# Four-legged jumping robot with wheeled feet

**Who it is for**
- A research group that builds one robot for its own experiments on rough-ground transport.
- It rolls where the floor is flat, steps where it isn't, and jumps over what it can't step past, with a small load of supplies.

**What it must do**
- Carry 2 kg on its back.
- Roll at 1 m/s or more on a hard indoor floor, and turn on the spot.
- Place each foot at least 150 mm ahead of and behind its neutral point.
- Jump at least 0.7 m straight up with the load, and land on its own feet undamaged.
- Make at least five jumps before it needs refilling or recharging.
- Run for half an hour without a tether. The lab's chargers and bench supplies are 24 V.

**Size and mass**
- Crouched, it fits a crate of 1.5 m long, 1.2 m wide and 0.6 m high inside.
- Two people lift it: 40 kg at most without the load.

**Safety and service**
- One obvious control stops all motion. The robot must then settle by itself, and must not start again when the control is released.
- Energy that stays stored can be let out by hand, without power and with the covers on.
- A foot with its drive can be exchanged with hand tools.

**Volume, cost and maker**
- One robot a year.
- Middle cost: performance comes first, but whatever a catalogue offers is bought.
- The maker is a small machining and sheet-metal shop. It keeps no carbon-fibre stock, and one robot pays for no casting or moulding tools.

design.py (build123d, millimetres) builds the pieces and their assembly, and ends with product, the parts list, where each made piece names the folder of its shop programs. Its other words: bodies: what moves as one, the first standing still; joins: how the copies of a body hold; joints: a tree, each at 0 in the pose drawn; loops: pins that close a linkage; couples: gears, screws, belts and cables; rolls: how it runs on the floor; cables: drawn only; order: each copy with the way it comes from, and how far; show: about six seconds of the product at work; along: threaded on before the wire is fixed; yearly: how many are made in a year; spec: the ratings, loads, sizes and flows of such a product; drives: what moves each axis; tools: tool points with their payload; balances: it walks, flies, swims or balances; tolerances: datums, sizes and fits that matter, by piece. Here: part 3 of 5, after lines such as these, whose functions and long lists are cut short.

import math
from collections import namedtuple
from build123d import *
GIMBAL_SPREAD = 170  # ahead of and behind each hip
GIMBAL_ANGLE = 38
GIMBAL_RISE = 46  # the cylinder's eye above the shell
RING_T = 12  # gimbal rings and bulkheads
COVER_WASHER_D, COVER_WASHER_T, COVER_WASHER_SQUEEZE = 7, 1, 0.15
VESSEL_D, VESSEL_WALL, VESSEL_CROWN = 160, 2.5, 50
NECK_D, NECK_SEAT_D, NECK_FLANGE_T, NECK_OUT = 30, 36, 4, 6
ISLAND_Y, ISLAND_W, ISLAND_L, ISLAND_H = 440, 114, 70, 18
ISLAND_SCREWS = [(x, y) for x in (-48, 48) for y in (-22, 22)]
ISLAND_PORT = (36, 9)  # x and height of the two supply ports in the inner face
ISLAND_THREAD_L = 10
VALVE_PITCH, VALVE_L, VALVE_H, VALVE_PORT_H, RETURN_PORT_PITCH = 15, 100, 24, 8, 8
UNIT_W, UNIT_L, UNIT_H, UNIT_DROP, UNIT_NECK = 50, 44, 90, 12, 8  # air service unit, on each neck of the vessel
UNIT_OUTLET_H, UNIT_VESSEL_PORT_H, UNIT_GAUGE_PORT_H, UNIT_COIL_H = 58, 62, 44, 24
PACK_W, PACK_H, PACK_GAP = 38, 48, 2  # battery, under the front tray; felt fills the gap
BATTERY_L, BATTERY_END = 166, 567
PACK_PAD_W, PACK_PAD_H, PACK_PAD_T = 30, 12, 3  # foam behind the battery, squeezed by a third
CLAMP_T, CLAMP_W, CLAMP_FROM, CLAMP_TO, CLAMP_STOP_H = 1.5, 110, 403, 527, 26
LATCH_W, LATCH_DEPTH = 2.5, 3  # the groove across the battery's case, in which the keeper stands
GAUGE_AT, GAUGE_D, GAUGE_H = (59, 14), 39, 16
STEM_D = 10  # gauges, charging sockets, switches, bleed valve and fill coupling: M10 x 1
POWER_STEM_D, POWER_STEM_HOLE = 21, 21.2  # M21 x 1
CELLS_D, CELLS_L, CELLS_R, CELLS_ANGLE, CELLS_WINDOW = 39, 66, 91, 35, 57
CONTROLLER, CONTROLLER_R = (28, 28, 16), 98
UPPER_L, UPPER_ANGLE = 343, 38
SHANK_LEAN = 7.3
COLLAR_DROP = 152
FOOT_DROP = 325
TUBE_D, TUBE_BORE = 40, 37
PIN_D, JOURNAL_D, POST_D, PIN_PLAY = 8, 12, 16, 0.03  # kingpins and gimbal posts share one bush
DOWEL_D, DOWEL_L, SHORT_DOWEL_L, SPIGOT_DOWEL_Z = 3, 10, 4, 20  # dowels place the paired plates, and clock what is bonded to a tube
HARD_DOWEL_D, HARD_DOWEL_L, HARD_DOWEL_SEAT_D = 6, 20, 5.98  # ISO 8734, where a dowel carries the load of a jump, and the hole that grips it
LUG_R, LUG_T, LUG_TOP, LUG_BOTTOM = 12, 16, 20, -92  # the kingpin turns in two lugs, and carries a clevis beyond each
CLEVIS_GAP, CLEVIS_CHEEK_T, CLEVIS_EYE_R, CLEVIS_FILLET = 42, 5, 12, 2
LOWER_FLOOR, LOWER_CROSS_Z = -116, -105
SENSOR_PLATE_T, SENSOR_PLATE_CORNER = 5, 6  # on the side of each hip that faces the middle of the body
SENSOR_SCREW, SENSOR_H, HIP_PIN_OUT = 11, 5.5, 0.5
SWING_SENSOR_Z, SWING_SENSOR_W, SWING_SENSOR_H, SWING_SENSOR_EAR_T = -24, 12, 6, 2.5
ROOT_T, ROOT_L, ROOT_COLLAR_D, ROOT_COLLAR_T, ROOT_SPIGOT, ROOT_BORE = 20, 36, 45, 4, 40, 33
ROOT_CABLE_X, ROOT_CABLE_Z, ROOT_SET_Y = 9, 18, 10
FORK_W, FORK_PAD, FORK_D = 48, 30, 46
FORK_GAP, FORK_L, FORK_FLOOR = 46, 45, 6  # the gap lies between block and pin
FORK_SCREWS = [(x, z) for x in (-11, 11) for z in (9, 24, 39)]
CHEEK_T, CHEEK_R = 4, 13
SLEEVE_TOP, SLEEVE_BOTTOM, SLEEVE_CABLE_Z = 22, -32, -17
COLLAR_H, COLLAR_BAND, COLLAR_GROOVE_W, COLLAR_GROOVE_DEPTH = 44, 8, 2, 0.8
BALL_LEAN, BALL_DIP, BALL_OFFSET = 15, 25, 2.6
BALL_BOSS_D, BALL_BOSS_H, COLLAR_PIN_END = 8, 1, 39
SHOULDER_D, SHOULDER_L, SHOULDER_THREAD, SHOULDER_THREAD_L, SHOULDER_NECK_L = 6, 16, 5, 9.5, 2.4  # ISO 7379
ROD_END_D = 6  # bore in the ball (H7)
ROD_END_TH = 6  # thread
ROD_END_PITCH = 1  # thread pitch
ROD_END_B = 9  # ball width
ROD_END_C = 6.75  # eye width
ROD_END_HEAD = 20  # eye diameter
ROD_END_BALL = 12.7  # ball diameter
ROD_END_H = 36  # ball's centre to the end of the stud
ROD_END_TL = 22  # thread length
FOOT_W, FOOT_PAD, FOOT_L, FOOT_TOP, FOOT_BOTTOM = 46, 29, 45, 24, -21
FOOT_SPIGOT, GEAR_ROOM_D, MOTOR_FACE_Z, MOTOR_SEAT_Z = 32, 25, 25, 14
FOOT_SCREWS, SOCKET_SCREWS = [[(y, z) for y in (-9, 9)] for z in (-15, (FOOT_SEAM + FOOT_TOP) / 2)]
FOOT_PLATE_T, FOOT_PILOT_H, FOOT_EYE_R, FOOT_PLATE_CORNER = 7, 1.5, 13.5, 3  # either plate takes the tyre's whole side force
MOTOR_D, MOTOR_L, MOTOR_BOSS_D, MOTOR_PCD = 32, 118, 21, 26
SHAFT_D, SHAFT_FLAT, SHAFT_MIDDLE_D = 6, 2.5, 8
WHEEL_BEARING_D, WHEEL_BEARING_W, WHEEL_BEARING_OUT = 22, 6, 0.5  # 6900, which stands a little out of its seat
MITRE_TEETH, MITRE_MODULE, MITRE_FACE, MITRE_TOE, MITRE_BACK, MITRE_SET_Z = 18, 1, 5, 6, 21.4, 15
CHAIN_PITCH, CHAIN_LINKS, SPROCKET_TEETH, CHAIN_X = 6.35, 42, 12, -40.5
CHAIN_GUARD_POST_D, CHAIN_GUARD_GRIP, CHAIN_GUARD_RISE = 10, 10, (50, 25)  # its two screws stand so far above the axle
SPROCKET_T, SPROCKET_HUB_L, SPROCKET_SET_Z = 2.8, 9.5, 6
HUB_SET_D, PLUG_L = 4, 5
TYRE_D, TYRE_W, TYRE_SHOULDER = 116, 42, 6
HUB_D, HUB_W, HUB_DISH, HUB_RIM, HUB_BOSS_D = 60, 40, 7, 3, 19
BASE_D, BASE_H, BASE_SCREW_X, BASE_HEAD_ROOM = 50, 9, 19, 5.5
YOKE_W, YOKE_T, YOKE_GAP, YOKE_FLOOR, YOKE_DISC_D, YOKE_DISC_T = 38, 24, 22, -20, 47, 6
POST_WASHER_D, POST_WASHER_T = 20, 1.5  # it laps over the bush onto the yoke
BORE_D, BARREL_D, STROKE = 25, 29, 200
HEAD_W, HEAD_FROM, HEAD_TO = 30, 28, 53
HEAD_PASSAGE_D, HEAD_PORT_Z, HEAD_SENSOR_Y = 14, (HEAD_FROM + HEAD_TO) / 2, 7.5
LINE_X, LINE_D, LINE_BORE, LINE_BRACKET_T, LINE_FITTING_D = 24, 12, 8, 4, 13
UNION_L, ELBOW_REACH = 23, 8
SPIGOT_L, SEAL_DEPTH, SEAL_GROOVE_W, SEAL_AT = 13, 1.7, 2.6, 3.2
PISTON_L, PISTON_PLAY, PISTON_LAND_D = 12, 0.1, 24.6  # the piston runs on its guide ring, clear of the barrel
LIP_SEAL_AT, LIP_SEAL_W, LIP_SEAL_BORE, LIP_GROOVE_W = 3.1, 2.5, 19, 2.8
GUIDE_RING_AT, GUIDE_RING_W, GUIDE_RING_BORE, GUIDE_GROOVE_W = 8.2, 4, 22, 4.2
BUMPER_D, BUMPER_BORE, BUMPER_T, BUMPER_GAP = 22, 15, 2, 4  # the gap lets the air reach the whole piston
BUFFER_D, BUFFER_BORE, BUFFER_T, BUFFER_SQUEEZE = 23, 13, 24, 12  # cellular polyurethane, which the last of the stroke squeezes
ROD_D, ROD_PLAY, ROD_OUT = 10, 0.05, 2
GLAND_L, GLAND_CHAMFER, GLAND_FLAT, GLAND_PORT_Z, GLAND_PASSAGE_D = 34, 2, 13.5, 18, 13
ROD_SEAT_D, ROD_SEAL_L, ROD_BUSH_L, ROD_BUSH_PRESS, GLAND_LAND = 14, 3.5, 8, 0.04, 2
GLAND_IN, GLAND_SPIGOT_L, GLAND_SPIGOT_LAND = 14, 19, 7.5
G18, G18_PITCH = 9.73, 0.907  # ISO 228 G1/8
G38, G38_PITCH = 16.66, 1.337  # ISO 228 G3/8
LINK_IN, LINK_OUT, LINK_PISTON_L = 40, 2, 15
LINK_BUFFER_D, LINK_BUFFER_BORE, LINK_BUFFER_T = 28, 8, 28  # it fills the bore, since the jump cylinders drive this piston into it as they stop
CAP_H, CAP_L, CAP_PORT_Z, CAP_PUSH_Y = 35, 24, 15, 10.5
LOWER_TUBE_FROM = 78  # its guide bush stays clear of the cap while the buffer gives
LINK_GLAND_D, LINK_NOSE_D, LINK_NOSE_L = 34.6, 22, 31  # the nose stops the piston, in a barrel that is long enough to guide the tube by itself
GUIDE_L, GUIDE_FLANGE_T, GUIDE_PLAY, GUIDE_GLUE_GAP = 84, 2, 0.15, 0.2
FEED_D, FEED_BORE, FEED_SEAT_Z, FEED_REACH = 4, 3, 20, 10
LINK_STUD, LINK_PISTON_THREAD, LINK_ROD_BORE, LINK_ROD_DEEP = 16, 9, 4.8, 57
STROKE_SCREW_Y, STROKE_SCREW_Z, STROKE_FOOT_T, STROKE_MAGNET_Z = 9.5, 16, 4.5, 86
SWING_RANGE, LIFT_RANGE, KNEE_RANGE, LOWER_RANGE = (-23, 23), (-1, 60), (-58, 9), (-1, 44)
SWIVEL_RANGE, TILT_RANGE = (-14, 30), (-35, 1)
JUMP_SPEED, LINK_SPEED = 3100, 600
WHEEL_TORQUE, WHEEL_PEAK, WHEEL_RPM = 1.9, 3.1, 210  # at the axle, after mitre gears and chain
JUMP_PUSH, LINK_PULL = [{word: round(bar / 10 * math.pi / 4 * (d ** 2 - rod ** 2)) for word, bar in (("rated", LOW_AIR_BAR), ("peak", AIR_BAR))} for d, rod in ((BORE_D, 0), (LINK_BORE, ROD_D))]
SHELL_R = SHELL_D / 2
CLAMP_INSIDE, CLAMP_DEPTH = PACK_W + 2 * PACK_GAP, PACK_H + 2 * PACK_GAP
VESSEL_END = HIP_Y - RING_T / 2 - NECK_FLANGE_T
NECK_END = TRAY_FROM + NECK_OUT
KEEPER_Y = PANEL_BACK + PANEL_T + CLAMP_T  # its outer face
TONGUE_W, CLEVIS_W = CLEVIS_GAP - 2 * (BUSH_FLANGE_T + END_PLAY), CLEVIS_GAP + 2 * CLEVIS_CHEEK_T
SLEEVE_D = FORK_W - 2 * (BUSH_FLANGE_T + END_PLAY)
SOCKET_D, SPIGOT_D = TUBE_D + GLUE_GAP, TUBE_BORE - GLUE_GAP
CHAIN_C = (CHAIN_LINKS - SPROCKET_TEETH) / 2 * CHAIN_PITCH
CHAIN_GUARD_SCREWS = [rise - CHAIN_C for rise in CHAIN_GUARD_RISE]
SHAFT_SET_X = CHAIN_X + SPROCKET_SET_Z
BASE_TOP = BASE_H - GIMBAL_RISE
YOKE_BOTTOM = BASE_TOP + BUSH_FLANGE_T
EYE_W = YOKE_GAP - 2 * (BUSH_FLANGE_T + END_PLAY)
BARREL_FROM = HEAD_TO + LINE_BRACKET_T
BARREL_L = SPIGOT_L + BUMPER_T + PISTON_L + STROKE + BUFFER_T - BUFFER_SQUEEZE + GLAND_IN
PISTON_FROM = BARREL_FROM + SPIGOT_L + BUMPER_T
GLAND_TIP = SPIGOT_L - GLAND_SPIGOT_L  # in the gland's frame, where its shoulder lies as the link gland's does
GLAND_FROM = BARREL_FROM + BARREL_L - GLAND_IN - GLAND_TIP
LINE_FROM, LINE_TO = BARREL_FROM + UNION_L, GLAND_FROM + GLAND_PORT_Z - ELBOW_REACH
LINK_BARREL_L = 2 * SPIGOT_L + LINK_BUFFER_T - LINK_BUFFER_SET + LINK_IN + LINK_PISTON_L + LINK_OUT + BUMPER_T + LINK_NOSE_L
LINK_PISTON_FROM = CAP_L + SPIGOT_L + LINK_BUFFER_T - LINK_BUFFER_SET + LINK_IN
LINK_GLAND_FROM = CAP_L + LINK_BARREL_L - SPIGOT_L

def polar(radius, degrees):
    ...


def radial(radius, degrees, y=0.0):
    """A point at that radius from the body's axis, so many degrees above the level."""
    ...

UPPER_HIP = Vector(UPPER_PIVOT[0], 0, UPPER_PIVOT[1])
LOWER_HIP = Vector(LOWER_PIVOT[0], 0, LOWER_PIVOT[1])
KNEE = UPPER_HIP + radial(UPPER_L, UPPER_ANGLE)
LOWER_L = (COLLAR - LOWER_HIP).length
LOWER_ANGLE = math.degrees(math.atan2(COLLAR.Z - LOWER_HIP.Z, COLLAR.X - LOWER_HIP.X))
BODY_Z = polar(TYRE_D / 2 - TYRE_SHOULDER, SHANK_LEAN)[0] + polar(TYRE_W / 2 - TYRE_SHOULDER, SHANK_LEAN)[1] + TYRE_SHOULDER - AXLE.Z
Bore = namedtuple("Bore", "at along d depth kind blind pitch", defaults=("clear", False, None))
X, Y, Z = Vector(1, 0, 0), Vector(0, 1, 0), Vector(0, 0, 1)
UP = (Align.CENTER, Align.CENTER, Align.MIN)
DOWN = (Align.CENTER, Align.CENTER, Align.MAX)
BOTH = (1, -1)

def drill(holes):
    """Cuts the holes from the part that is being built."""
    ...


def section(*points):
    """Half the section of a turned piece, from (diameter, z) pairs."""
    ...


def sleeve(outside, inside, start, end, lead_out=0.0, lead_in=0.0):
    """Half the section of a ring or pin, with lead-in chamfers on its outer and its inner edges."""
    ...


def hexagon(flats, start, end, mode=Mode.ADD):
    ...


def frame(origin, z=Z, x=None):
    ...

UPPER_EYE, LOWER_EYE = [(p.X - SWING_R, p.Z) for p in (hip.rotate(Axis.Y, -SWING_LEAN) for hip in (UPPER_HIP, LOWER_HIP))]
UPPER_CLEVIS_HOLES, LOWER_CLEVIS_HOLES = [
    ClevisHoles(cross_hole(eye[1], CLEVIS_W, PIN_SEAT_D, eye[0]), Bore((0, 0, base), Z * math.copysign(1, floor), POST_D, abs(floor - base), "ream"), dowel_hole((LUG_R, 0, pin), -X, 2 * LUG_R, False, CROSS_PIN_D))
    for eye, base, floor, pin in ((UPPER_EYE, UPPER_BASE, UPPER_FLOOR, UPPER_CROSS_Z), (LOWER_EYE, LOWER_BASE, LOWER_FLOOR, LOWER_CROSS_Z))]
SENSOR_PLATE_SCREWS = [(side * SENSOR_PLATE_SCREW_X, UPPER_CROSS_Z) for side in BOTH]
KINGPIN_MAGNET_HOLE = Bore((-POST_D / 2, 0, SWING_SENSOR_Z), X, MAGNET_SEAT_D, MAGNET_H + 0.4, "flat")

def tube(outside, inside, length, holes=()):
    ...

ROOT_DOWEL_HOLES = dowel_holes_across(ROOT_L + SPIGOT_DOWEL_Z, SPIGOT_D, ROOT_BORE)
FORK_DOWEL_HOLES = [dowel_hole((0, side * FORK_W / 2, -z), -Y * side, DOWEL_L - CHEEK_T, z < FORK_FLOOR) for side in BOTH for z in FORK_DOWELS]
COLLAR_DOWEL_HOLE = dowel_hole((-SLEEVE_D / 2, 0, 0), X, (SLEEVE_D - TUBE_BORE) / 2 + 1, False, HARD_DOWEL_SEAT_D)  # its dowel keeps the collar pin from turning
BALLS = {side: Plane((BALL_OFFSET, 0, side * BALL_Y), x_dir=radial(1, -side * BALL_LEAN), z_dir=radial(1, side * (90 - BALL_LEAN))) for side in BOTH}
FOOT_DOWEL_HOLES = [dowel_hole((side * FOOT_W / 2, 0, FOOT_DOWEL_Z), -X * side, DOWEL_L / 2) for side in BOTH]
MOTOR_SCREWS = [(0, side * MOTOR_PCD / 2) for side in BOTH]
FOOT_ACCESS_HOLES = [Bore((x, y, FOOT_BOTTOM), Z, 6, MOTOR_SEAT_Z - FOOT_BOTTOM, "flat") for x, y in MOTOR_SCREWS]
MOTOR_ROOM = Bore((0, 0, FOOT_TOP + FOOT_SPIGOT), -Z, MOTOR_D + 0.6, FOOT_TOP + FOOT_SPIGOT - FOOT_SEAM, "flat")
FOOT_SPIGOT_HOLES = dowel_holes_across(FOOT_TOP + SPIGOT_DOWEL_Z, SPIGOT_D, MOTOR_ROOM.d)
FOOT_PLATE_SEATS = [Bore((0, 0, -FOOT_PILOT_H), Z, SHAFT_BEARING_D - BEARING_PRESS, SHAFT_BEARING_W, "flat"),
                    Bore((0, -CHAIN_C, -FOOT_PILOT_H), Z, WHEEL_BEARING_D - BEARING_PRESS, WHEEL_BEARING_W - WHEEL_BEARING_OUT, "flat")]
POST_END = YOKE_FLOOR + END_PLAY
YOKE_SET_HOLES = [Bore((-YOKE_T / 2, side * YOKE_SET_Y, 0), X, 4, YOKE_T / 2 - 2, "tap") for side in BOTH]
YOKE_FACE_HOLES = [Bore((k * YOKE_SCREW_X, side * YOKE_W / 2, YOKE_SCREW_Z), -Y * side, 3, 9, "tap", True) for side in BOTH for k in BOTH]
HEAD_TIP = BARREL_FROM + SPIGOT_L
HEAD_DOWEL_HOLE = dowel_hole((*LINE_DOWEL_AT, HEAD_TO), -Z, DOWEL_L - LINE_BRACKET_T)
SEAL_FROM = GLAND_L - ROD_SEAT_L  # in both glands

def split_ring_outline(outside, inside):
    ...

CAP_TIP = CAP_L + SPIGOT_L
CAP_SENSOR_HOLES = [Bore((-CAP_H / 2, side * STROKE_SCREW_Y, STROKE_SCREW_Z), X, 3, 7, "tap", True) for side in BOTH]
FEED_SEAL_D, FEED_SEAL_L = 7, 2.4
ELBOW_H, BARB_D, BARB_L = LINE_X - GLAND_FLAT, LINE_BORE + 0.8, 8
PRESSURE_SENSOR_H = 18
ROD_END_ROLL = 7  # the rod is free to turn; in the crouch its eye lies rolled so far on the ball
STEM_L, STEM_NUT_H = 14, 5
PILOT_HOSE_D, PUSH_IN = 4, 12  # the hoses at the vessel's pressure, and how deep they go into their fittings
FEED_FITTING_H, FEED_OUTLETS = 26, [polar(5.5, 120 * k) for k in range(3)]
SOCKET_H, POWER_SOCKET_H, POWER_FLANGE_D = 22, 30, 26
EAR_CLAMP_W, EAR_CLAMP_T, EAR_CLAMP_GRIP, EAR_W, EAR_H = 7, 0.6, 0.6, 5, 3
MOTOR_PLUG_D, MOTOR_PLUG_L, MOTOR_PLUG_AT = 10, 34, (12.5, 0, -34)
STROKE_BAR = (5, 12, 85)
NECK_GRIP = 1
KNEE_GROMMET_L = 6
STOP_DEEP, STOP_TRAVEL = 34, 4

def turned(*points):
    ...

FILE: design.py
def make_cover_washer():
    return tube(COVER_WASHER_D, 3.2, COVER_WASHER_T)


def make_angle_sensor():
    with BuildPart() as sensor:
        with BuildSketch():
            Circle(7.5)
            SlotCenterToCenter(2 * SENSOR_SCREW, 8)
            with Locations((-SENSOR_SCREW, 0), (SENSOR_SCREW, 0)):
                Circle(1.6, mode=Mode.SUBTRACT)
        extrude(amount=SENSOR_H)
        Cylinder(5.2, 1, align=UP, mode=Mode.SUBTRACT)
    return sensor.part


def make_swing_sensor():
    with BuildPart() as sensor:
        with BuildSketch():
            Rectangle(2 * SENSOR_SCREW + 8, SWING_SENSOR_W)
            with Locations((-SENSOR_SCREW, 0), (SENSOR_SCREW, 0)):
                Circle(1.6, mode=Mode.SUBTRACT)
        extrude(amount=SWING_SENSOR_EAR_T)
        Box(SWING_SENSOR_W, SWING_SENSOR_W, SWING_SENSOR_H, align=UP)
    return sensor.part


def make_stroke_sensor():
    """In the frame of the lower link: a foot on the link cap, and a bar beside the magnet's way."""
    with BuildPart() as sensor:
        with Locations((-CAP_H / 2, 0, STROKE_SCREW_Z)):
            Box(STROKE_FOOT_T, 2 * STROKE_SCREW_Y + 7, 14, align=(Align.MAX, Align.CENTER, Align.CENTER))
        with Locations((-TUBE_D / 2 - 1.5, 0, STROKE_SCREW_Z - 7)):
            Box(*STROKE_BAR, align=(Align.MAX, Align.CENTER, Align.MIN))
        drill([Bore(hole.at, -X, 3.2, STROKE_FOOT_T) for hole in CAP_SENSOR_HOLES])
    return sensor.part


def make_pressure_sensor():
    with BuildPart() as sensor:
        revolve(section((0, -4.5), (5, -4.5), (5, 0), (7.6, 0), (7.6, PRESSURE_SENSOR_H - 2), (5, PRESSURE_SENSOR_H), (0, PRESSURE_SENSOR_H)), Axis.Z)
        hexagon(8, 0, 4)
    return sensor.part


def make_push_in_elbow(thread, stud, flats, hose, height, reach):
    """The hose goes in from +x."""
    body = hose + 5
    with BuildPart() as elbow:
        revolve(section((0, -stud), (thread, -stud), (thread, 0), (flats - 1, 0), (flats - 1, height), (0, height)), Axis.Z)
        hexagon(flats, 0, 4)
        with Locations(Plane.YZ.shift_origin((0, 0, height)).offset(-body / 2)):
            Cylinder(body / 2, reach + body / 2, align=UP)
        drill([Bore((reach, 0, height), -X, hose, reach + 1, "flat"), Bore((0, 0, -stud), Z, hose - 1.5, stud + height)])
    return elbow.part


def make_line_union():
    """z = 0 lies on the line bracket; the return hose goes in from below, the amber line onto the barb."""
    with BuildPart() as union:
        revolve(section((4, -LINE_BRACKET_T), (8, -LINE_BRACKET_T), (8, 0), (LINE_FITTING_D - 2, 0), (LINE_FITTING_D - 2, 7), (LINE_FITTING_D, 9), (LINE_FITTING_D, UNION_L),
                        (BARB_D, UNION_L), (BARB_D, UNION_L + BARB_L), (4, UNION_L + BARB_L)), Axis.Z)
        hexagon(LINE_FITTING_D - 1.5, 0, 5)
        Cylinder(2, 5, align=UP, mode=Mode.SUBTRACT)
    return union.part


def make_line_elbow():
    with BuildPart() as elbow:
        revolve(section((0, -3.5), (5, -3.5), (5, 0), (9, 0), (9, ELBOW_H), (0, ELBOW_H)), Axis.Z)
        with Locations(Plane.YZ.shift_origin((0, 0, ELBOW_H)).offset(-6)):
            Cylinder(LINE_FITTING_D / 2, ELBOW_REACH + 6, align=UP)
            Cylinder(BARB_D / 2, ELBOW_REACH + 6 + BARB_L, align=UP)
        drill([Bore((ELBOW_REACH + BARB_L, 0, ELBOW_H), -X, 4, ELBOW_REACH + BARB_L + 1.5, "flat"), Bore((0, 0, -3.5), Z, 2.5, 3.5 + ELBOW_H)])
    return elbow.part


def make_ear_clamp():
    """As closed; its ear points to +x."""
    bore = LINE_D - EAR_CLAMP_GRIP
    with BuildPart() as clamp:
        with BuildSketch():
            for wall, mode in ((EAR_CLAMP_T, Mode.ADD), (0, Mode.SUBTRACT)):
                Circle(bore / 2 + wall, mode=mode)
                with Locations((bore / 2 + EAR_CLAMP_T + EAR_H / 2, 0)):
                    RectangleRounded(EAR_H + 2 * wall - EAR_CLAMP_T, EAR_W + 2 * wall, 0.5 + wall, mode=mode)
        extrude(amount=EAR_CLAMP_W / 2, both=True)
    return clamp.part


def make_rod_end_eye():
    with BuildPart() as body:
        with Locations(Location((0, 0, 0), (90, 0, 0))):
            Cylinder(ROD_END_HEAD / 2, ROD_END_C)
        fillet(body.edges().filter_by(GeomType.CIRCLE), ROD_END_C * 0.15)
        with BuildSketch(Plane.XZ):  # half of the neck and stud, turned about z
            with BuildLine():
                Polyline((0, -ROD_END_BALL / 4 - ROD_END_HEAD / 4), (ROD_END_TH * 0.58, -ROD_END_BALL / 4 - ROD_END_HEAD / 4), (ROD_END_TH * 0.56, -ROD_END_HEAD / 2 - ROD_END_PITCH), (ROD_END_TH / 2, ROD_END_TL - ROD_END_H), (ROD_END_TH / 2, ROD_END_PITCH - ROD_END_H), (ROD_END_TH / 2 - ROD_END_PITCH * 0.7, -ROD_END_H), (0, -ROD_END_H), close=True)
            make_face()
        revolve(axis=Axis.Z)
        with Locations(Location((0, ROD_END_C / 2, 0), (90, 0, 0)), Location((0, -ROD_END_C / 2, 0), (90, 0, 0))):
            Cylinder(ROD_END_BALL * 0.35 + ROD_END_HEAD * 0.15, ROD_END_C * 0.1, mode=Mode.SUBTRACT)  # the race lies a little below the eye's faces
        Sphere(ROD_END_BALL / 2 + 0.03, mode=Mode.SUBTRACT)
    return body.part


def make_rod_end_ball():
    with BuildPart() as ball:
        Sphere(ROD_END_BALL / 2)
        Box(ROD_END_BALL, ROD_END_B, ROD_END_BALL, mode=Mode.INTERSECT)
        with Locations(Location((0, 0, 0), (90, 0, 0))):
            Cylinder(ROD_END_D / 2, ROD_END_B, mode=Mode.SUBTRACT)
    return ball.part


def make_gear_motor_case():
    """z = 0 is the mounting face; the gearbox, the motor and its encoder stand above it."""
    with BuildPart() as case:
        revolve(section((SHAFT_D + 0.1, -1.5), (MOTOR_BOSS_D, -1.5), (MOTOR_BOSS_D, 0), (MOTOR_D, 0), (MOTOR_D, 36), (MOTOR_D - 2, 36), (MOTOR_D - 2, MOTOR_L - 14),
                        (MOTOR_D - 6, MOTOR_L - 14), (MOTOR_D - 6, MOTOR_L), (0, MOTOR_L), (0, 14.1), (SHAFT_D + 0.1, 14.1)), Axis.Z)
        drill([Bore((x, y, 0), Z, 3, 6.5, "flat") for x, y in MOTOR_SCREWS])
    return case.part


def make_gear_motor_shaft():
    with BuildPart() as shaft:
        revolve(sleeve(SHAFT_D, 0, MITRE_TOE + 0.5 - MOTOR_FACE_Z, 14), Axis.Z)
        with Locations((SHAFT_FLAT + 1, 0, -3)):
            Box(2, SHAFT_D, MOTOR_FACE_Z, align=DOWN, mode=Mode.SUBTRACT)
    return shaft.part


def make_mitre_gear():
    """The origin is the apex of the pitch cone."""
    m, r = MITRE_MODULE, MITRE_TEETH * MITRE_MODULE / 2
    cone = r * math.sqrt(2)
    toe = 1 - MITRE_FACE / cone
    heel = lambda height: (r + height / math.sqrt(2), r - height / math.sqrt(2))  # radius and z, so far above the pitch line
    tip, root = heel(m), heel(-1.25 * m)
    gap = [(-1.25, 0.45), (-0.6, 0.64), (0, 0.88), (0.5, 1.14), (1.1, 1.52)]  # height and half width in modules, with backlash
    with BuildPart() as gear:
        revolve(section((SHAFT_D, MITRE_TOE), (2 * toe * root[0], toe * root[1]), (2 * toe * tip[0], toe * tip[1]), (2 * tip[0], tip[1]), (14, 2 * r - 7),
                        (14, MITRE_BACK - 1), (8.2, MITRE_BACK - 1), (8.2, MITRE_BACK), (SHAFT_D, MITRE_BACK)), Axis.Z)
        points = [Vector(heel(h * m)[0], side * w * m, heel(h * m)[1]) for side in BOTH for h, w in gap[::side]]
        cutter = Solid.make_loft([Wire.make_polygon([p * scale for p in points]) for scale in (toe - 0.05, 1.05)], ruled=True)
        with PolarLocations(0, MITRE_TEETH):
            add(cutter, mode=Mode.SUBTRACT)
        drill([Bore((7, 0, MITRE_SET_Z), -X, HUB_SET_D, 6)])
    return gear.part


SPROCKET_R = CHAIN_PITCH / 2 / math.sin(math.pi / SPROCKET_TEETH)
ROLLER_D, CHAIN_INSIDE, CHAIN_PLATE_T, CHAIN_PLATE_H, CHAIN_PIN_L = 3.3, 3.1, 0.85, 6, 7.9  # chain 04C


def make_sprocket():
    seat = 0.53 * ROLLER_D
    with BuildPart() as sprocket:
        with BuildSketch():
            Circle(SPROCKET_R + 1.5)
            with PolarLocations(SPROCKET_R, SPROCKET_TEETH):
                Circle(seat, mode=Mode.SUBTRACT)
                Polygon((-0.5 * seat, 0.866 * seat), (-0.5 * seat, -0.866 * seat), (2, -seat - 1.4), (2, seat + 1.4), align=None, mode=Mode.SUBTRACT)
        extrude(amount=SPROCKET_T / 2, both=True)
        Cylinder(7.5, SPROCKET_HUB_L, align=UP)
        drill([Bore((0, 0, -SPROCKET_T), Z, SHAFT_D, 2 * SPROCKET_HUB_L), Bore((7.5, 0, SPROCKET_SET_Z), -X, HUB_SET_D, 6.5)])
    return sprocket.part


def make_chain():
    """One sprocket turns about the origin, the other CHAIN_C below it."""
    run = round(CHAIN_C / CHAIN_PITCH)
    half = [polar(SPROCKET_R, 360 / SPROCKET_TEETH * k) for k in range(SPROCKET_TEETH // 2)] + [(-SPROCKET_R, -CHAIN_PITCH * k) for k in range(run)]
    pins = half + [(-x, -CHAIN_C - y) for x, y in half]
    links = [Pos((p[0] + q[0]) / 2, (p[1] + q[1]) / 2) * Rot(0, 0, math.degrees(math.atan2(q[1] - p[1], q[0] - p[0]))) for p, q in zip(pins, pins[1:] + pins[:1])]
    with BuildPart() as chain:
        with BuildSketch():
            with Locations(*pins):
                Circle(ROLLER_D / 2)
        extrude(amount=CHAIN_PIN_L / 2, both=True)
        for layer in (0, 1):
            inside = CHAIN_INSIDE / 2 + layer * CHAIN_PLATE_T
            with BuildSketch(Plane.XY.offset(inside), Plane.XY.offset(-inside - CHAIN_PLATE_T)):
                with Locations(*links[layer::2]):
                    SlotCenterToCenter(CHAIN_PITCH, CHAIN_PLATE_H - 0.2 * layer)
            extrude(amount=CHAIN_PLATE_T)
    return chain.part


def make_tyre():
    with BuildPart() as tyre:
        revolve(section((HUB_D + 0.1, -HUB_W / 2), (HUB_D + 8, -TYRE_W / 2), (TYRE_D, -TYRE_W / 2), (TYRE_D, TYRE_W / 2), (HUB_D + 8, TYRE_W / 2), (HUB_D + 0.1, HUB_W / 2)), Axis.Z)
        fillet(tyre.edges().filter_by(GeomType.CIRCLE).group_by(SortBy.RADIUS)[-1], TYRE_SHOULDER)
    return tyre.part

def make_air_vessel():
    """z = 0 is its middle."""
    r, shoulder = VESSEL_D / 2, VESSEL_END - 2
    with BuildPart() as vessel:
        for wall, mode in ((0, Mode.ADD), (VESSEL_WALL, Mode.SUBTRACT)):
            with BuildSketch(Plane.XZ) as half:
                Rectangle(2 * (r - wall), 2 * (shoulder - VESSEL_CROWN))
                with GridLocations(0, 2 * (shoulder - VESSEL_CROWN), 1, 2):
                    Ellipse(r - wall, VESSEL_CROWN - wall)
                split(bisect_by=Plane.YZ)
            revolve(half.sketch, Axis.Z, mode=mode)
        for end in BOTH:
            revolve(section(*[(d, end * z) for d, z in ((G38, shoulder - 6), (NECK_D + 14, shoulder - 6), (NECK_D + 14, VESSEL_END), (NECK_D, VESSEL_END), (NECK_D, NECK_END), (G38, NECK_END))]), Axis.Z)
        Cylinder(G38 / 2, 2 * NECK_END, mode=Mode.SUBTRACT)
    return vessel.part


def make_neck_bush():
    bore = NECK_D - NECK_GRIP
    return turned((bore, -RING_T), (NECK_SEAT_D, -RING_T), (NECK_SEAT_D, 0), (NECK_SEAT_D + 10, 0), (NECK_SEAT_D + 10, NECK_FLANGE_T), (bore, NECK_FLANGE_T))


def push_in_socket(at, along):
    return Bore(at, along, PILOT_HOSE_D, PUSH_IN, "flat")


def make_feed_fitting():
    with BuildPart() as fitting:
        revolve(section((0, -6), (G18, -6), (G18, 0), (12, 0), (12, 8), (20, 8), (20, FEED_FITTING_H - PUSH_IN), (0, FEED_FITTING_H - PUSH_IN)), Axis.Z)
        hexagon(14, 0, 6)
        with Locations(*[(x, y, FEED_FITTING_H) for x, y in FEED_OUTLETS]):
            Cylinder(4.2, PUSH_IN, align=DOWN)
        drill([Bore((0, 0, -6), Z, 6, 16, "flat"), Bore((0, 0, 10), Z, 15, 2, "flat")])
        for x, y in FEED_OUTLETS:
            drill([push_in_socket((x, y, FEED_FITTING_H), -Z), Bore((x, y, FEED_FITTING_H), -Z, 2.5, FEED_FITTING_H - 11)])
    return fitting.part


RELIEF_H = 38


def make_relief_valve():
    with BuildPart() as valve:
        revolve(section((0, -6), (G18, -6), (G18, 0), (14, 0), (14, RELIEF_H - 8), (9, RELIEF_H - 6), (9, RELIEF_H), (0, RELIEF_H)), Axis.Z)
        hexagon(15, 0, 8)
        drill([Bore((0, 0, RELIEF_H), -Z, 4, 10, "flat")])  # tapping for the gauge
    return valve.part


UNIT_FACE = UNIT_NECK + UNIT_L
UNIT_VESSEL_PORT = Bore((UNIT_VESSEL_PORT_H, 0, UNIT_FACE), -Z, G18, 8, "tap", False, G18_PITCH)


def make_air_service_unit():
    """z = 0 lies on the vessel's neck and x points up; a hollow bolt with a hexagon socket holds it."""
    with BuildPart() as unit:
        with Locations((-UNIT_DROP, 0, UNIT_NECK)):
            Box(UNIT_H, UNIT_W, UNIT_L, align=(Align.MIN, Align.CENTER, Align.MIN))
        fillet(unit.edges().filter_by(Axis.X), 4)
        revolve(section((0, -10), (G38, -10), (G38, 0), (22, 0), (22, UNIT_FACE + 5), (0, UNIT_FACE + 5)), Axis.Z)
        hexagon(8, UNIT_FACE - 1, UNIT_FACE + 5, Mode.SUBTRACT)
        drill([Bore((0, 0, -10), Z, 10, 30, "flat"), UNIT_VESSEL_PORT, Bore((UNIT_GAUGE_PORT_H, 0, UNIT_FACE), -Z, 4, 10, "flat"),
               *[Bore((UNIT_OUTLET_H, side * UNIT_W / 2, UNIT_NECK + UNIT_L / 2), -Y * side, 10, 16, "flat") for side in BOTH]])
    return unit.part


def make_battery():
    with BuildPart() as battery:
        Box(PACK_W, BATTERY_L, PACK_H, align=(Align.CENTER, Align.MAX, Align.MAX))
        fillet(battery.edges().filter_by(Axis.Y), 4)
        with Locations((0, KEEPER_Y - CLAMP_T - BATTERY_END, 0)):
            Box(PACK_W, LATCH_W, LATCH_DEPTH, align=(Align.CENTER, Align.MIN, Align.MAX), mode=Mode.SUBTRACT)
    return battery.part


def make_battery_liner():
    with BuildPart() as liner:
        with BuildSketch(Plane.XZ):
            RectangleRounded(CLAMP_INSIDE, CLAMP_DEPTH, 2 * PACK_GAP)
            RectangleRounded(PACK_W, PACK_H, PACK_GAP, mode=Mode.SUBTRACT)
        extrude(amount=(CLAMP_TO - CLAMP_FROM) / 2 - PACK_GAP, both=True)
    return liner.part


def make_battery_pad():
    with BuildPart() as pad:
        Box(PACK_PAD_W, PACK_PAD_H, PACK_PAD_T, align=UP)
    return pad.part


def make_manifold():
    with BuildPart() as manifold:
        Box(ISLAND_W, ISLAND_L, ISLAND_H, align=UP)
        drill([Bore((side * ISLAND_PORT[0], -ISLAND_L / 2, ISLAND_PORT[1]), Y, 10, 14, "flat") for side in BOTH])
        drill([Bore((x, y, 0), Z, 4, ISLAND_THREAD_L, "flat") for x, y in ISLAND_SCREWS])
    return manifold.part


def valve_slice(hose, ports):
    with BuildPart() as valve:
        Box(VALVE_PITCH - 1, VALVE_L / 2, VALVE_H, align=UP)
        Box(VALVE_PITCH - 2, VALVE_L, VALVE_H - 3, align=UP)  # a coil at each end
        with Locations((0, 0, VALVE_H)):
            with GridLocations(0, RETURN_PORT_PITCH, 1, ports):
                Cylinder(0.8 * hose, VALVE_PORT_H, align=UP)
                Cylinder(hose / 2, VALVE_PORT_H, align=UP, mode=Mode.SUBTRACT)
    return valve.part


def make_valve():
    return valve_slice(8, 1)


def make_return_valve():
    return valve_slice(4, 6)


STEM_SOCKET = push_in_socket((0, 0, -STEM_L), Z)


def make_gauge():
    with BuildPart() as gauge:
        revolve(section((0, -STEM_L), (STEM_D, -STEM_L), (STEM_D, 0), (GAUGE_D, 0), (GAUGE_D, GAUGE_H), (GAUGE_D - 5, GAUGE_H), (GAUGE_D - 5, GAUGE_H - 2), (4, GAUGE_H - 2), (4, GAUGE_H - 1),
                        (0, GAUGE_H - 1)), Axis.Z)
        drill([STEM_SOCKET])
    return gauge.part


def make_power_socket():
    """With the battery's plug in it."""
    return turned((0, -STEM_L), (POWER_STEM_D, -STEM_L), (POWER_STEM_D, 0), (POWER_FLANGE_D, 0), (POWER_FLANGE_D, 3), (22, 3), (22, 16), (17, 18), (15, POWER_SOCKET_H), (0, POWER_SOCKET_H))


def make_battery_socket():
    return turned((0, -STEM_L), (STEM_D, -STEM_L), (STEM_D, 0), (16, 0), (16, 4), (13, 4), (13, SOCKET_H), (6, SOCKET_H), (6, 10), (0, 10))


def make_switch_body():
    """Of the start button and of the main switch."""
    return turned((0, -STEM_L), (STEM_D, -STEM_L), (STEM_D, 0), (16, 0), (16, 3), (13, 3), (13, 9), (7.2, 9), (7.2, 4), (0, 4))


def make_start_head():
    return turned((0, 6), (7, 6), (7, 11), (13, 11), (13, 14), (11, 15), (0, 15))


def make_switch_knob():
    with BuildPart() as knob:
        revolve(section((0, 4), (7, 4), (7, 9.5), (16, 9.5), (16, 12), (0, 12)), Axis.Z)
        with BuildSketch(Plane.XY.offset(12)):
            SlotOverall(15, 4, rotation=90)
        extrude(amount=8)
    return knob.part


def make_fill_coupling():
    with BuildPart() as coupling:
        revolve(section((0, -STEM_L), (STEM_D, -STEM_L), (STEM_D, 14), (8, 14), (8, 17), (STEM_D, 18), (8, 24), (0, 24)), Axis.Z)
        hexagon(17, 0, 8)
        drill([STEM_SOCKET, Bore((0, 0, -STEM_L), Z, 2.5, STEM_L + 24), Bore((0, 0, 24), -Z, 5, 20, "flat")])
    return coupling.part


BLEED_SCREW = Bore((0, 0, 13), -Z, 5, 5, "tap")  # the knob's thread, which draws its tip onto the seat


def make_bleed_valve_body():
    with BuildPart() as valve:
        revolve(section((0, -STEM_L), (STEM_D, -STEM_L), (STEM_D, 0), (11, 0), (11, 13), (0, 13)), Axis.Z)
        hexagon(14, 0, 4)
        drill([STEM_SOCKET, Bore((0, 0, -STEM_L), Z, 2.5, STEM_L + 13), BLEED_SCREW._replace(depth=10), Bore((0, -6, 5.5), Y, 2, 6)])  # it blows off downward
    return valve.part


def make_bleed_valve_knob():
    with BuildPart() as knob:
        revolve(section((0, 3), (4, 3), (4, 8), (BLEED_SCREW.d, 8), (BLEED_SCREW.d, 15), (16, 15), (16, 22), (14, 23), (0, 23)), Axis.Z)
        with Locations((0, 0, 15)):
            with PolarLocations(9, 8):
                Cylinder(2, 8, align=UP, mode=Mode.SUBTRACT)
    return knob.part


def make_stop_body():
    return turned((0, -9.5), (16, -9.5), (16, 0), (20, 0), (20, 5), (13.4, 5), (13.4, 0), (0, 0))


def make_stop_head():
    with BuildPart() as head:
        revolve(section((0, STOP_TRAVEL), (13.2, STOP_TRAVEL), (13.2, 13), (30, 13), (30, 27), (0, 27)), Axis.Z)
        fillet(head.edges().group_by(Axis.Z)[-1], 7)
    return head.part


def make_stop_contacts():
    with BuildPart() as contacts:
        with Locations((0, 0, -9.5)):
            Box(20, 20, 6, align=DOWN)
            Box(17.3, 17.8, STOP_DEEP - 9.5, align=DOWN)
    return contacts.part


def make_controller():
    with BuildPart() as controller:
        Box(*CONTROLLER, align=UP)
    return controller.part


def make_logic_pack():
    with BuildPart() as pack:
        Cylinder(CELLS_D / 2, CELLS_L)
        fillet(pack.edges().filter_by(GeomType.CIRCLE), 2)
    return pack.part


def make_rod_seal():
    """Its lips spread toward the pressure, at z = 0."""
    return turned((ROD_D - 0.5, 0), (ROD_D + 1, 0), (ROD_D + 2, 1.8), (ROD_SEAT_D - 1, 0), (ROD_SEAT_D + 0.4, 0), (ROD_SEAT_D, 2), (ROD_SEAT_D, ROD_SEAL_L), (ROD_D, ROD_SEAL_L), (ROD_D, 2))


def make_piston_seal():
    """Its lips spread toward both chambers."""
    half = LIP_SEAL_W / 2
    return turned((LIP_SEAL_BORE, -half), (BORE_D + 0.8, -half), (BORE_D + 0.8, 0.5 - half), (BORE_D - 0.6, 0), (BORE_D + 0.8, half - 0.5), (BORE_D + 0.8, half), (LIP_SEAL_BORE, half))


def make_guide_ring():
    with BuildPart() as ring:
        extrude(split_ring_outline(BORE_D - 0.05, GUIDE_RING_BORE), GUIDE_RING_W / 2, both=True)
    return ring.part


def make_amber_line():
    return tube(LINE_D, LINE_BORE, LINE_TO - LINE_FROM)


# ================================================================ Where the pieces stand, and in what order they go in

PLACES, BODIES, JOINS = {}, {"body": []}, []
JOINTS, LOOPS, COUPLES, DRIVES, WHEELS = [], [], [], [], []
HERE = Location()
BODY = Pos(0, 0, BODY_Z)
FLIP = Rot(180, 0, 0)


def xyz(vector):
    return [round(c, 4) + 0.0 for c in vector]


def lift(*heights):
    return [Pos(0, 0, z) for z in heights]


class Group:
    """Pieces that are put together in one frame, and the steps that do it."""

    def __init__(self, name, place, body="body"):
        self.name, self.place, self.body, self.steps = name, place, body, []

    def point(self, *local):
        return xyz((self.place * Pos(Vector(*local))).position)

    def way(self, *local):
        return xyz((self.place * Pos(Vector(*local))).position - self.place.position)

    def copy(self, name, place=HERE, body=None, join=None):
        PLACES.setdefault(name, []).append(self.place * place)
        copy = f"{name}-{len(PLACES[name])}"
        BODIES.setdefault(body or self.body, []).append(copy)
        if join:
            JOINS.append([copy, *join])
        return copy

    def step(self, copies, way=None, travel=0, path=None, **words):
        if path:
            words["path"] = [self.way(move) for move in path]
        elif way is not None:
            words.update({"from": self.way(way), "travel": travel})
        self.steps.append({"put": copies, **words})

    def add(self, name, place=HERE, way=None, travel=0, body=None, join=None, **words):
        """One copy, or several that go in the same way."""
        several = isinstance(place, list)
        copies = [self.copy(name, p, body, join) for p in (place if several else [place])]
        self.step(copies, way, travel, **words)
        return copies if several else copies[0]

    def drive_in(self, name, points, out, travel=30, **words):
        """Screws, bushes or fittings that stand at these points with their z along out."""
        return self.add(name, [frame(point, out) for point in points], out, travel, **words)

    def fit(self, group, way=None, travel=0, **words):
        self.steps.append({"group": group.name, "steps": group.steps})
        self.step(["@" + group.name], way, travel, **words)

    def part(self, name, place=HERE, body=None):
        return Group(f"{self.name} {name}", self.place * place, body or self.body)

    def joint(self, name, kind, on, at, axis, limits=None, **words):
        """A joint is named after the body that it moves."""
        JOINTS.append({"name": name, "type": kind, "on": on, "moves": name, "at": self.point(at), "axis": self.way(axis), **({"range": list(limits)} if limits else {}), **words})


def across(y, side=-1):
    """The place of a flat piece that stands across the y axis, with its own y up and its z toward that side."""
    return frame((0, y, 0), Y * side, -X * side)


def add_set_screw(group, hole):
    """Its tip bears on the pin that crosses the hole."""
    return group.drive_in("Set screw M4x6", [Vector(hole.at) + hole.along * (abs(hole.at[0]) - (PIN_D - PIN_PLAY) / 2 - 6)], -hole.along, 22)


def add_dowels(group, holes, proud, into, length=DOWEL_L, shift=Vector()):
    """Pressed in until they stand so far out of their holes."""
    for hole in holes:
        group.drive_in(f"Dowel {round(hole.d)}x{length}", [shift + Vector(hole.at) + hole.along * (length - proud)], -hole.along, length + 5, join=(into, "press"))


def add_spigot_dowels(group, holes, into, shift=Vector()):
    """They go through a tube into its spigot while the glue is wet."""
    add_dowels(group, holes, SHORT_DOWEL_L - (SPIGOT_D - MOTOR_ROOM.d) / 2, into, SHORT_DOWEL_L, shift)


def add_cheek(link, length, side):
    """One cheek of the fork whose pin stands at that length."""
    cheek = link.part(f"cheek {side:+}", frame((0, side * FORK_W / 2, length), Y * side, -X * side))
    plate = cheek.add("Fork cheek")
    cheek.add("Cheek bush", FLIP, -Z, 10, join=(plate, "press"))
    link.fit(cheek, Y * side, 20)
    link.drive_in("Button screw M3x10", [(x, side * (FORK_W / 2 + CHEEK_T), length - FORK_GAP - z) for x, z in FORK_SCREWS], Y * side, 15)


def build_upper_link(leg):
    link = leg.part("upper link", frame(UPPER_HIP, radial(1, UPPER_ANGLE), radial(1, UPPER_ANGLE + 90)), f"{leg.name} lift")
    root = link.add("Link root")
    link.add("Knee grommet", Pos(ROOT_CABLE_X, 0, ROOT_L + ROOT_COLLAR_T - KNEE_GROMMET_L), Z, ROOT_SPIGOT + 5, join=(root, "glue"))
    pipe = link.add("Upper tube", Pos(0, 0, ROOT_L), Z, ROOT_SPIGOT + 5, join=(root, "glue"))
    add_spigot_dowels(link, ROOT_DOWEL_HOLES, root)
    block = link.add("Fork block", Pos(0, 0, UPPER_L - FORK_GAP), Z, FORK_L, join=(pipe, "glue"))
    add_dowels(link, FORK_DOWEL_HOLES, CHEEK_T, block, shift=Z * (UPPER_L - FORK_GAP))
    link.add("Knee grommet", Pos(0, 0, UPPER_L - FORK_GAP - FORK_FLOOR + 1), Z, 10, join=(block, "glue"))
    add_cheek(link, UPPER_L, 1)
    return link


def build_gland(group, name, o_ring, stop, stop_z, place, tip=0):
    """A gland whose spigot is lengthened to that tip carries a lock ring."""
    gland = group.part("gland", place)
    copy = gland.add(name)
    if tip:
        gland.add("Gland lock ring", Pos(0, 0, tip + GLAND_IN), -Z, GLAND_SPIGOT_L + 5)
    gland.add(o_ring, Pos(0, 0, tip + SEAL_AT), -Z, SEAL_AT + 5 - stop_z)
    gland.add(stop, Pos(0, 0, stop_z), -Z, 10, join=(copy, "glue"))
    gland.add("Rod seal", Pos(0, 0, SEAL_FROM), Z, 45)
    gland.add("Rod bush", Pos(0, 0, SEAL_FROM + ROD_SEAL_L), Z, 45, join=(copy, "press"))
    return gland


def build_lower_link(leg):
    name, sliding = f"{leg.name} lower pivot", f"{leg.name} link piston"
    link = leg.part("lower link", frame(LOWER_HIP, radial(1, LOWER_ANGLE), radial(1, LOWER_ANGLE + 90)), name)
    cap = link.add("Link cap")
    link.add("O-ring 26.5x2", Pos(0, 0, CAP_TIP - SEAL_AT), Z, 10)
    link.add("Feed tube", Pos(0, 0, FEED_SEAT_Z), Z, 25, join=(cap, "glue"))
    link.add("Link elbow", [frame((CAP_H / 2, y, CAP_PORT_Z), X, -Z) for y in (0, CAP_PUSH_Y)], X, 20)
    pipe = link.add("Link barrel", Pos(0, 0, CAP_L), Z, LINK_BARREL_L)
    plunger = link.part("plunger", Pos(0, 0, LINK_PISTON_FROM), sliding)
    piston = plunger.add("Link piston")
    plunger.add("O-ring 26.5x2", Pos(0, 0, LINK_PISTON_L / 2), -Z, 15)
    plunger.add("O-ring 4x1.8", Pos(0, 0, LINK_PISTON_L - LINK_PISTON_THREAD - FEED_SEAL_L / 2), Z, 15)
    plunger.add("Link rod", Pos(0, 0, LINK_PISTON_L), Z, 15)
    plunger.add("Link buffer", Pos(0, 0, -LINK_BUFFER_T), -Z, 10, join=(piston, "glue"))
    link.fit(plunger, Z, LINK_BARREL_L)
    link.fit(build_gland(link, "Link gland", "O-ring 26.5x2", "Bumper", -LINK_NOSE_L - BUMPER_T, Pos(0, 0, LINK_GLAND_FROM)), Z, LOWER_L - LINK_PISTON_FROM)
    outer = link.part("tube", HERE, sliding)
    sheath = outer.add("Lower tube", Pos(0, 0, LOWER_TUBE_FROM))
    outer.add("Guide bush", Pos(0, 0, LOWER_TUBE_FROM), -Z, GUIDE_L + 5, join=(sheath, "glue"))
    outer.drive_in("Magnet", [(-TUBE_BORE / 2, 0, STROKE_MAGNET_Z)], -X, 10, join=(sheath, "glue"))
    block = outer.add("Rod block", Pos(0, 0, LOWER_L - FORK_GAP), Z, FORK_L, join=(sheath, "glue"))
    add_dowels(outer, FORK_DOWEL_HOLES, CHEEK_T, block, shift=Z * (LOWER_L - FORK_GAP))
    link.fit(outer, Z, LOWER_L - LOWER_TUBE_FROM)
    link.add("Stroke sensor", HERE, -X, 20)
    link.drive_in("Button screw M3x10", [Vector(hole.at) - X * STROKE_FOOT_T for hole in CAP_SENSOR_HOLES], -X, 15)
    link.body = sliding
    link.add("Lock nut M8", Pos(0, 0, LOWER_L - FORK_GAP), Z, 20)
    add_cheek(link, LOWER_L, 1)
    link.joint(name, "hinge", f"{leg.name} swing", (0, 0, 0), -Y, LOWER_RANGE)
    link.joint(sliding, "slide", name, (0, 0, LINK_PISTON_FROM), Z, (-LINK_IN, LINK_OUT), after={f"{leg.name} {word} cylinder": STROKE / 2 for word in ("outer", "inner")})
    LOOPS.append({"between": [sliding, f"{leg.name} knee"], "at": link.point(0, 0, LOWER_L), "axis": link.way(Y)})
    DRIVES.append({"joint": sliding, "by": [pipe, piston], **LINK_PULL, "speed": LINK_SPEED})
    return link


def build_foot(leg, shank):
    """The wheel's drive: gear motor, mitre gears, countershaft, chain and axle."""
    foot = shank.part("foot", Pos(0, 0, -FOOT_DROP - FOOT_TOP))
    motor_shaft, countershaft, wheel = [f"{leg.name} {word}" for word in ("motor", "countershaft", "wheel")]
    shafts = {countershaft: frame((0, 0, 0), X, Y), wheel: frame((0, 0, -CHAIN_C), X, Y)}
    block = foot.add("Foot block")

    def set_screw(group, place, z, body):
        group.add("Set screw M4x4", place * frame((SHAFT_FLAT + 4, 0, z), X), (place * Pos(X)).position - place.position, 10, body)

    motor = foot.part("motor")
    case, spindle = motor.copy("Gear motor", Pos(0, 0, MOTOR_FACE_Z)), motor.copy("Gear motor shaft", Pos(0, 0, MOTOR_FACE_Z), motor_shaft)
    motor.step([case, spindle])
    pinion = motor.add("Mitre gear", HERE, -Z, 25, motor_shaft)
    set_screw(motor, HERE, MITRE_SET_Z, motor_shaft)
    foot.fit(motor, Z, 60)
    foot.drive_in("Cap screw M3x16", [(x, y, MOTOR_SEAT_Z) for x, y in MOTOR_SCREWS], -Z, 65)
    foot.add("Foot plug", [Pos(hole.at) for hole in FOOT_ACCESS_HOLES], -Z, 10, join=(block, "press"))
    add_dowels(foot, FOOT_DOWEL_HOLES, DOWEL_L / 2, block)

    counter = foot.part("countershaft", shafts[countershaft], countershaft)
    shaft = counter.add("Countershaft")
    gear = counter.add("Mitre gear", HERE, Z, 30)
    set_screw(counter, HERE, MITRE_SET_Z, countershaft)
    roller = foot.part("wheel", shafts[wheel], wheel)
    hub = roller.add("Wheel hub")
    axle = roller.add("Wheel axle", HERE, Z, 70, join=(hub, "press"))
    tyre = roller.add("Tyre", HERE, Z, 50, join=(hub, "glue"))

    for side in (-1, 1):
        plate = foot.part(f"plate {side:+}", frame((side * FOOT_W / 2, 0, 0), X * side, Y * side))
        copy = plate.add("Foot plate")
        for size, seat, body, journal in zip(("686", "6900"), (Pos(FOOT_PLATE_SEATS[0].at), Pos(0, -CHAIN_C, -FOOT_PILOT_H - WHEEL_BEARING_OUT)), shafts, (shaft, axle)):
            plate.step([plate.copy(f"Bearing {size} outer ring", seat, join=(copy, "press")), plate.copy(f"Bearing {size} inner ring", seat, body, (journal, "press"))], -Z, 12)
        foot.fit(plate, X * side, 20)
        foot.drive_in("Button screw M4x14", [(side * (FOOT_W / 2 + FOOT_PLATE_T), y, z) for y, z in FOOT_SCREWS], X * side, 20)
        if side < 0:
            foot.fit(counter, X, 70)
            foot.fit(roller, X, 70)
    sprockets = [foot.copy("Sprocket", place * Pos(0, 0, CHAIN_X), body) for body, place in shafts.items()]
    foot.step(sprockets, -X, 20)
    for body, place in shafts.items():
        set_screw(foot, place, SHAFT_SET_X, body)
    chain = foot.add("Chain", frame((CHAIN_X, 0, 0), X, Y), in_place="wound")
    foot.add("Chain guard", frame((-FOOT_W / 2, 0, 0), -X, -Y), -X, 30)
    foot.drive_in("Cap screw M3x16", [(-FOOT_W / 2 - FOOT_PLATE_T - CHAIN_GUARD_GRIP, 0, z) for z in CHAIN_GUARD_SCREWS], -X, 30)

    foot.joint(wheel, "hinge", shank.body, (0, 0, -CHAIN_C), X)
    foot.joint(countershaft, "hinge", shank.body, (0, 0, 0), X)
    foot.joint(motor_shaft, "hinge", shank.body, (0, 0, MOTOR_FACE_Z), Z)
    COUPLES.append({"follows": countershaft, "drive": wheel, "between": sprockets, "belt": chain})
    COUPLES.append({"follows": motor_shaft, "drive": countershaft, "ratio": -1, "between": [pinion, gear]})
    DRIVES.append({"joint": wheel, "by": [case, spindle], "rated": WHEEL_TORQUE, "peak": WHEEL_PEAK, "speed": 6 * WHEEL_RPM})
    WHEELS.append([wheel, tyre])
    return foot


SHANK_PLACE = Pos(KNEE) * Rot(0, -SHANK_LEAN, 0)
COLLAR_PIN_PLACE = frame((0, 0, -COLLAR_DROP), Y, radial(1, -BALL_DIP))


def build_shank(leg):
    shank = leg.part("shank", SHANK_PLACE, f"{leg.name} knee")
    pipe = shank.pipe = shank.add("Shank tube")
    collar = shank.add("Shank collar", Pos(0, 0, -COLLAR_DROP), Z, COLLAR_DROP + COLLAR_H + 5, join=(pipe, "glue"))
    knee = shank.add("Knee sleeve", HERE, Z, 60, join=(pipe, "glue"))
    for name, place, ring in (("Collar pin", COLLAR_PIN_PLACE, collar), ("Knee pin", frame((0, 0, 0), Y), knee)):  # they place and clock collar and sleeve while the glue is wet
        shank.add(name, place, Y, 2 * COLLAR_PIN_END, join=(ring, "glue"))
    add_dowels(shank, [COLLAR_DOWEL_HOLE], 0, collar, HARD_DOWEL_L, -Z * COLLAR_DROP)
    shank.add("Knee grommet", frame((1 - SLEEVE_D / 2, 0, SLEEVE_CABLE_Z), X), -X, 10, join=(knee, "glue"))
    to_foot = -Z * (FOOT_DROP + FOOT_TOP)
    socket = shank.add("Foot socket", Pos(to_foot), -Z, FOOT_SPIGOT + 5, join=(pipe, "glue"))
    add_spigot_dowels(shank, FOOT_SPIGOT_HOLES, socket, to_foot)
    shank.fit(build_foot(leg, shank), -Z, MOTOR_L + 10)
    for side in BOTH:
        shank.drive_in("Button screw M4x14", [to_foot + Vector(side * (FOOT_W / 2 + FOOT_PLATE_T), y, z) for y, z in SOCKET_SCREWS], X * side, 20)
    shank.add("Motor plug", Pos(MOTOR_PLUG_AT), Z, 2 * MOTOR_PLUG_L)
    return shank

def add_cylinder(robot, leg, side, word):
    """A gimbal on the shell and the jump cylinder that runs from it to the collar pin."""
    out = radial(1, GIMBAL_ANGLE)
    screw = Plane(SHANK_PLACE * COLLAR_PIN_PLACE * BALLS[side].location)
    eye, ball = radial(SHELL_R + GIMBAL_RISE, GIMBAL_ANGLE, side * GIMBAL_SPREAD), screw.origin
    axis = (ball - eye).normalized()
    pin = axis.cross(out).normalized()
    swivel, tilt, stroke = [f"{leg.name} {word} {part}" for part in ("swivel", "tilt", "cylinder")]

    base = leg.part(f"{word} gimbal", frame(eye, out, radial(1, GIMBAL_ANGLE + 90)), "body")
    base.add("Gimbal base", HERE, Z, 20)
    base.drive_in("Cap screw M5x20", [(k * BASE_SCREW_X, 0, BASE_TOP - BASE_HEAD_ROOM) for k in BOTH], Z, 35)
    yoke = leg.part(f"{word} yoke", frame(eye, out, pin.cross(out)), swivel)
    fork = yoke.add("Gimbal yoke")
    yoke.add("Swivel bush", Pos(0, 0, YOKE_BOTTOM) * FLIP, -Z, 20, join=(fork, "press"))
    for hole in YOKE_FACE_HOLES:
        yoke.drive_in("Button screw M3x8", [hole.at], -hole.along, 12)
    robot.steps += base.steps
    leg.fit(yoke, out, 25)
    yoke.steps = robot.steps
    yoke.add("Post washer", Pos(0, 0, POST_END), Z, 40, "body")
    yoke.add("Button screw M6x10", Pos(0, 0, POST_END + POST_WASHER_T), Z, 45, "body")

    cylinder = leg.part(f"{word} cylinder", frame(eye, axis, pin.cross(axis)), tilt)
    head = cylinder.add("Cylinder head")
    for k in BOTH:
        cylinder.drive_in("Pin bush", [(0, k * EYE_W / 2, 0)], Y * k, 10, join=(head, "press"))
    add_dowels(cylinder, [HEAD_DOWEL_HOLE], LINE_BRACKET_T, head)
    cylinder.add("Line bracket", Pos(0, 0, HEAD_TO), Z, 25)
    union = cylinder.add("Line union", Pos(LINE_X, 0, BARREL_FROM), Z, 10)
    cylinder.add("O-ring 21.5x2", Pos(0, 0, HEAD_TIP - SEAL_AT), Z, 10)
    cylinder.add("Bumper", Pos(0, 0, HEAD_TIP), Z, 10, join=(head, "glue"))
    pipe = cylinder.add("Cylinder barrel", Pos(0, 0, BARREL_FROM), Z, 20)
    plunger = cylinder.part("plunger", Pos(0, 0, PISTON_FROM), stroke)
    piston = plunger.add("Cylinder piston")
    plunger.add("Piston seal", Pos(0, 0, LIP_SEAL_AT), -Z, 10)
    plunger.add("Guide ring", Pos(0, 0, GUIDE_RING_AT), Z, 10)
    plunger.add("Piston rod", Pos(0, 0, PISTON_L), Z, 15)
    cylinder.fit(plunger, Z, BARREL_L)
    cylinder.fit(build_gland(cylinder, "Cylinder gland", "O-ring 21.5x2", "Buffer", GLAND_TIP - BUFFER_T, Pos(0, 0, GLAND_FROM), GLAND_TIP), Z, GLAND_L - GLAND_TIP + BUFFER_T + 10)
    elbow = cylinder.add("Line elbow", frame((GLAND_FLAT, 0, GLAND_FROM + GLAND_PORT_Z), X, -Z), X, 15)
    line = cylinder.add("Amber line", Pos(LINE_X, 0, LINE_FROM), in_place="threaded", join=(union, "press"))
    JOINS.append([line, elbow, "press"])
    cylinder.add("Ear clamp", [Pos(LINE_X, 0, z) for z in (LINE_FROM + BARB_L / 2, LINE_TO - BARB_L / 2)], along=line, join=(line, "crimp"))  # pincers close the ear, which faces away from the barrel
    cylinder.to_hip = Y * -math.copysign(1, side * pin.Y)
    cylinder.add("Push elbow", frame((-HEAD_W / 2, 0, HEAD_PORT_Z), -X, cylinder.to_hip), -X, 15)
    cylinder.drive_in("Pressure sensor", [(HEAD_W / 2, HEAD_SENSOR_Y, HEAD_PORT_Z)], X, 15)
    rod_end = cylinder.part("rod end", HERE, stroke)
    rod_end.place = leg.place * frame(ball, axis, screw.z_dir.cross(axis)) * Rot(0, 0, -side * ROD_END_ROLL)
    rod_end.step([rod_end.copy("Rod end eye"), leg.copy("Rod end ball", screw.location * Rot(90, 0, 0), f"{leg.name} knee")])
    rod_end.add("Thin nut M6", Pos(0, 0, GLAND_FROM + GLAND_L + ROD_OUT - (ball - eye).length), -Z, 20)
    cylinder.fit(rod_end, Z, 20)
    leg.fit(cylinder, out, 45)
    yoke.add("Gimbal pin", frame((0, 0, 0), Y), Y, YOKE_W + 5)
    for hole in YOKE_SET_HOLES:
        add_set_screw(yoke, hole)
    leg.drive_in("Shoulder screw", [screw.offset(ROD_END_B / 2 - SHOULDER_L).origin], screw.z_dir, 35, body=f"{leg.name} knee")

    yoke.joint(swivel, "hinge", "body", (0, 0, YOKE_BOTTOM), Z, SWIVEL_RANGE if side > 0 else (-SWIVEL_RANGE[1], -SWIVEL_RANGE[0]))
    yoke.joint(tilt, "hinge", swivel, (0, 0, 0), Y, TILT_RANGE)
    cylinder.joint(stroke, "slide", tilt, (0, 0, PISTON_FROM), Z, (0, STROKE), after={f"{leg.name} link piston": 0, f"{leg.name} {'inner' if word == 'outer' else 'outer'} cylinder": STROKE / 2})
    LOOPS.append({"between": [stroke, f"{leg.name} knee"], "type": "ball", "at": leg.point(ball), "axis": leg.way(screw.z_dir)})
    DRIVES.append({"joint": stroke, "by": [pipe, piston], **JUMP_PUSH, "speed": JUMP_SPEED})
    return cylinder


def build_clevis(carrier, name, eye):
    fork = carrier.part(name.lower())
    copy = fork.add(name)
    for side in BOTH:
        fork.add("Pin bush", frame((eye[0], side * CLEVIS_GAP / 2, eye[1]), -Y * side), join=(copy, "press"), path=[-Y * side * 10, X * 25])
    return fork, copy


def add_carrier(carrier):
    """The kingpin goes down through both lugs with its upper clevis; the lower clevis is pinned on in place."""
    upper, copy = build_clevis(carrier, "Upper clevis", UPPER_EYE)
    kingpin = upper.add("Kingpin", HERE, -Z, 30)
    add_dowels(upper, [UPPER_CLEVIS_HOLES.pin], 0, copy, 2 * LUG_R)
    upper.drive_in("Magnet", [Vector(KINGPIN_MAGNET_HOLE.at) + X * KINGPIN_MAGNET_HOLE.depth], -X, 10, join=(kingpin, "glue"))
    carrier.fit(upper, Z, LUG_TOP - LOWER_FLOOR + 5)
    lower, copy = build_clevis(carrier, "Lower clevis", LOWER_EYE)
    carrier.fit(lower, -Z, 30)
    add_dowels(carrier, [LOWER_CLEVIS_HOLES.pin], 0, copy, 2 * LUG_R)


def add_lift_sensor(carrier, side):
    face = side * (CLEVIS_W / 2 + SENSOR_PLATE_T)
    carrier.add("Sensor plate", across(max(face, side * CLEVIS_W / 2)), Y * side, 20)
    carrier.drive_in("Button screw M4x12", [(x, face, z) for x, z in SENSOR_PLATE_SCREWS], Y * side, 20)
    seat = frame((UPPER_EYE[0], face, UPPER_EYE[1]), Y * side, X)
    carrier.add("Angle sensor", seat, Y * side, 20)
    carrier.add("Button screw M3x10", [seat * Pos(k * SENSOR_SCREW, 0, SENSOR_H) for k in BOTH], Y * side, 15)
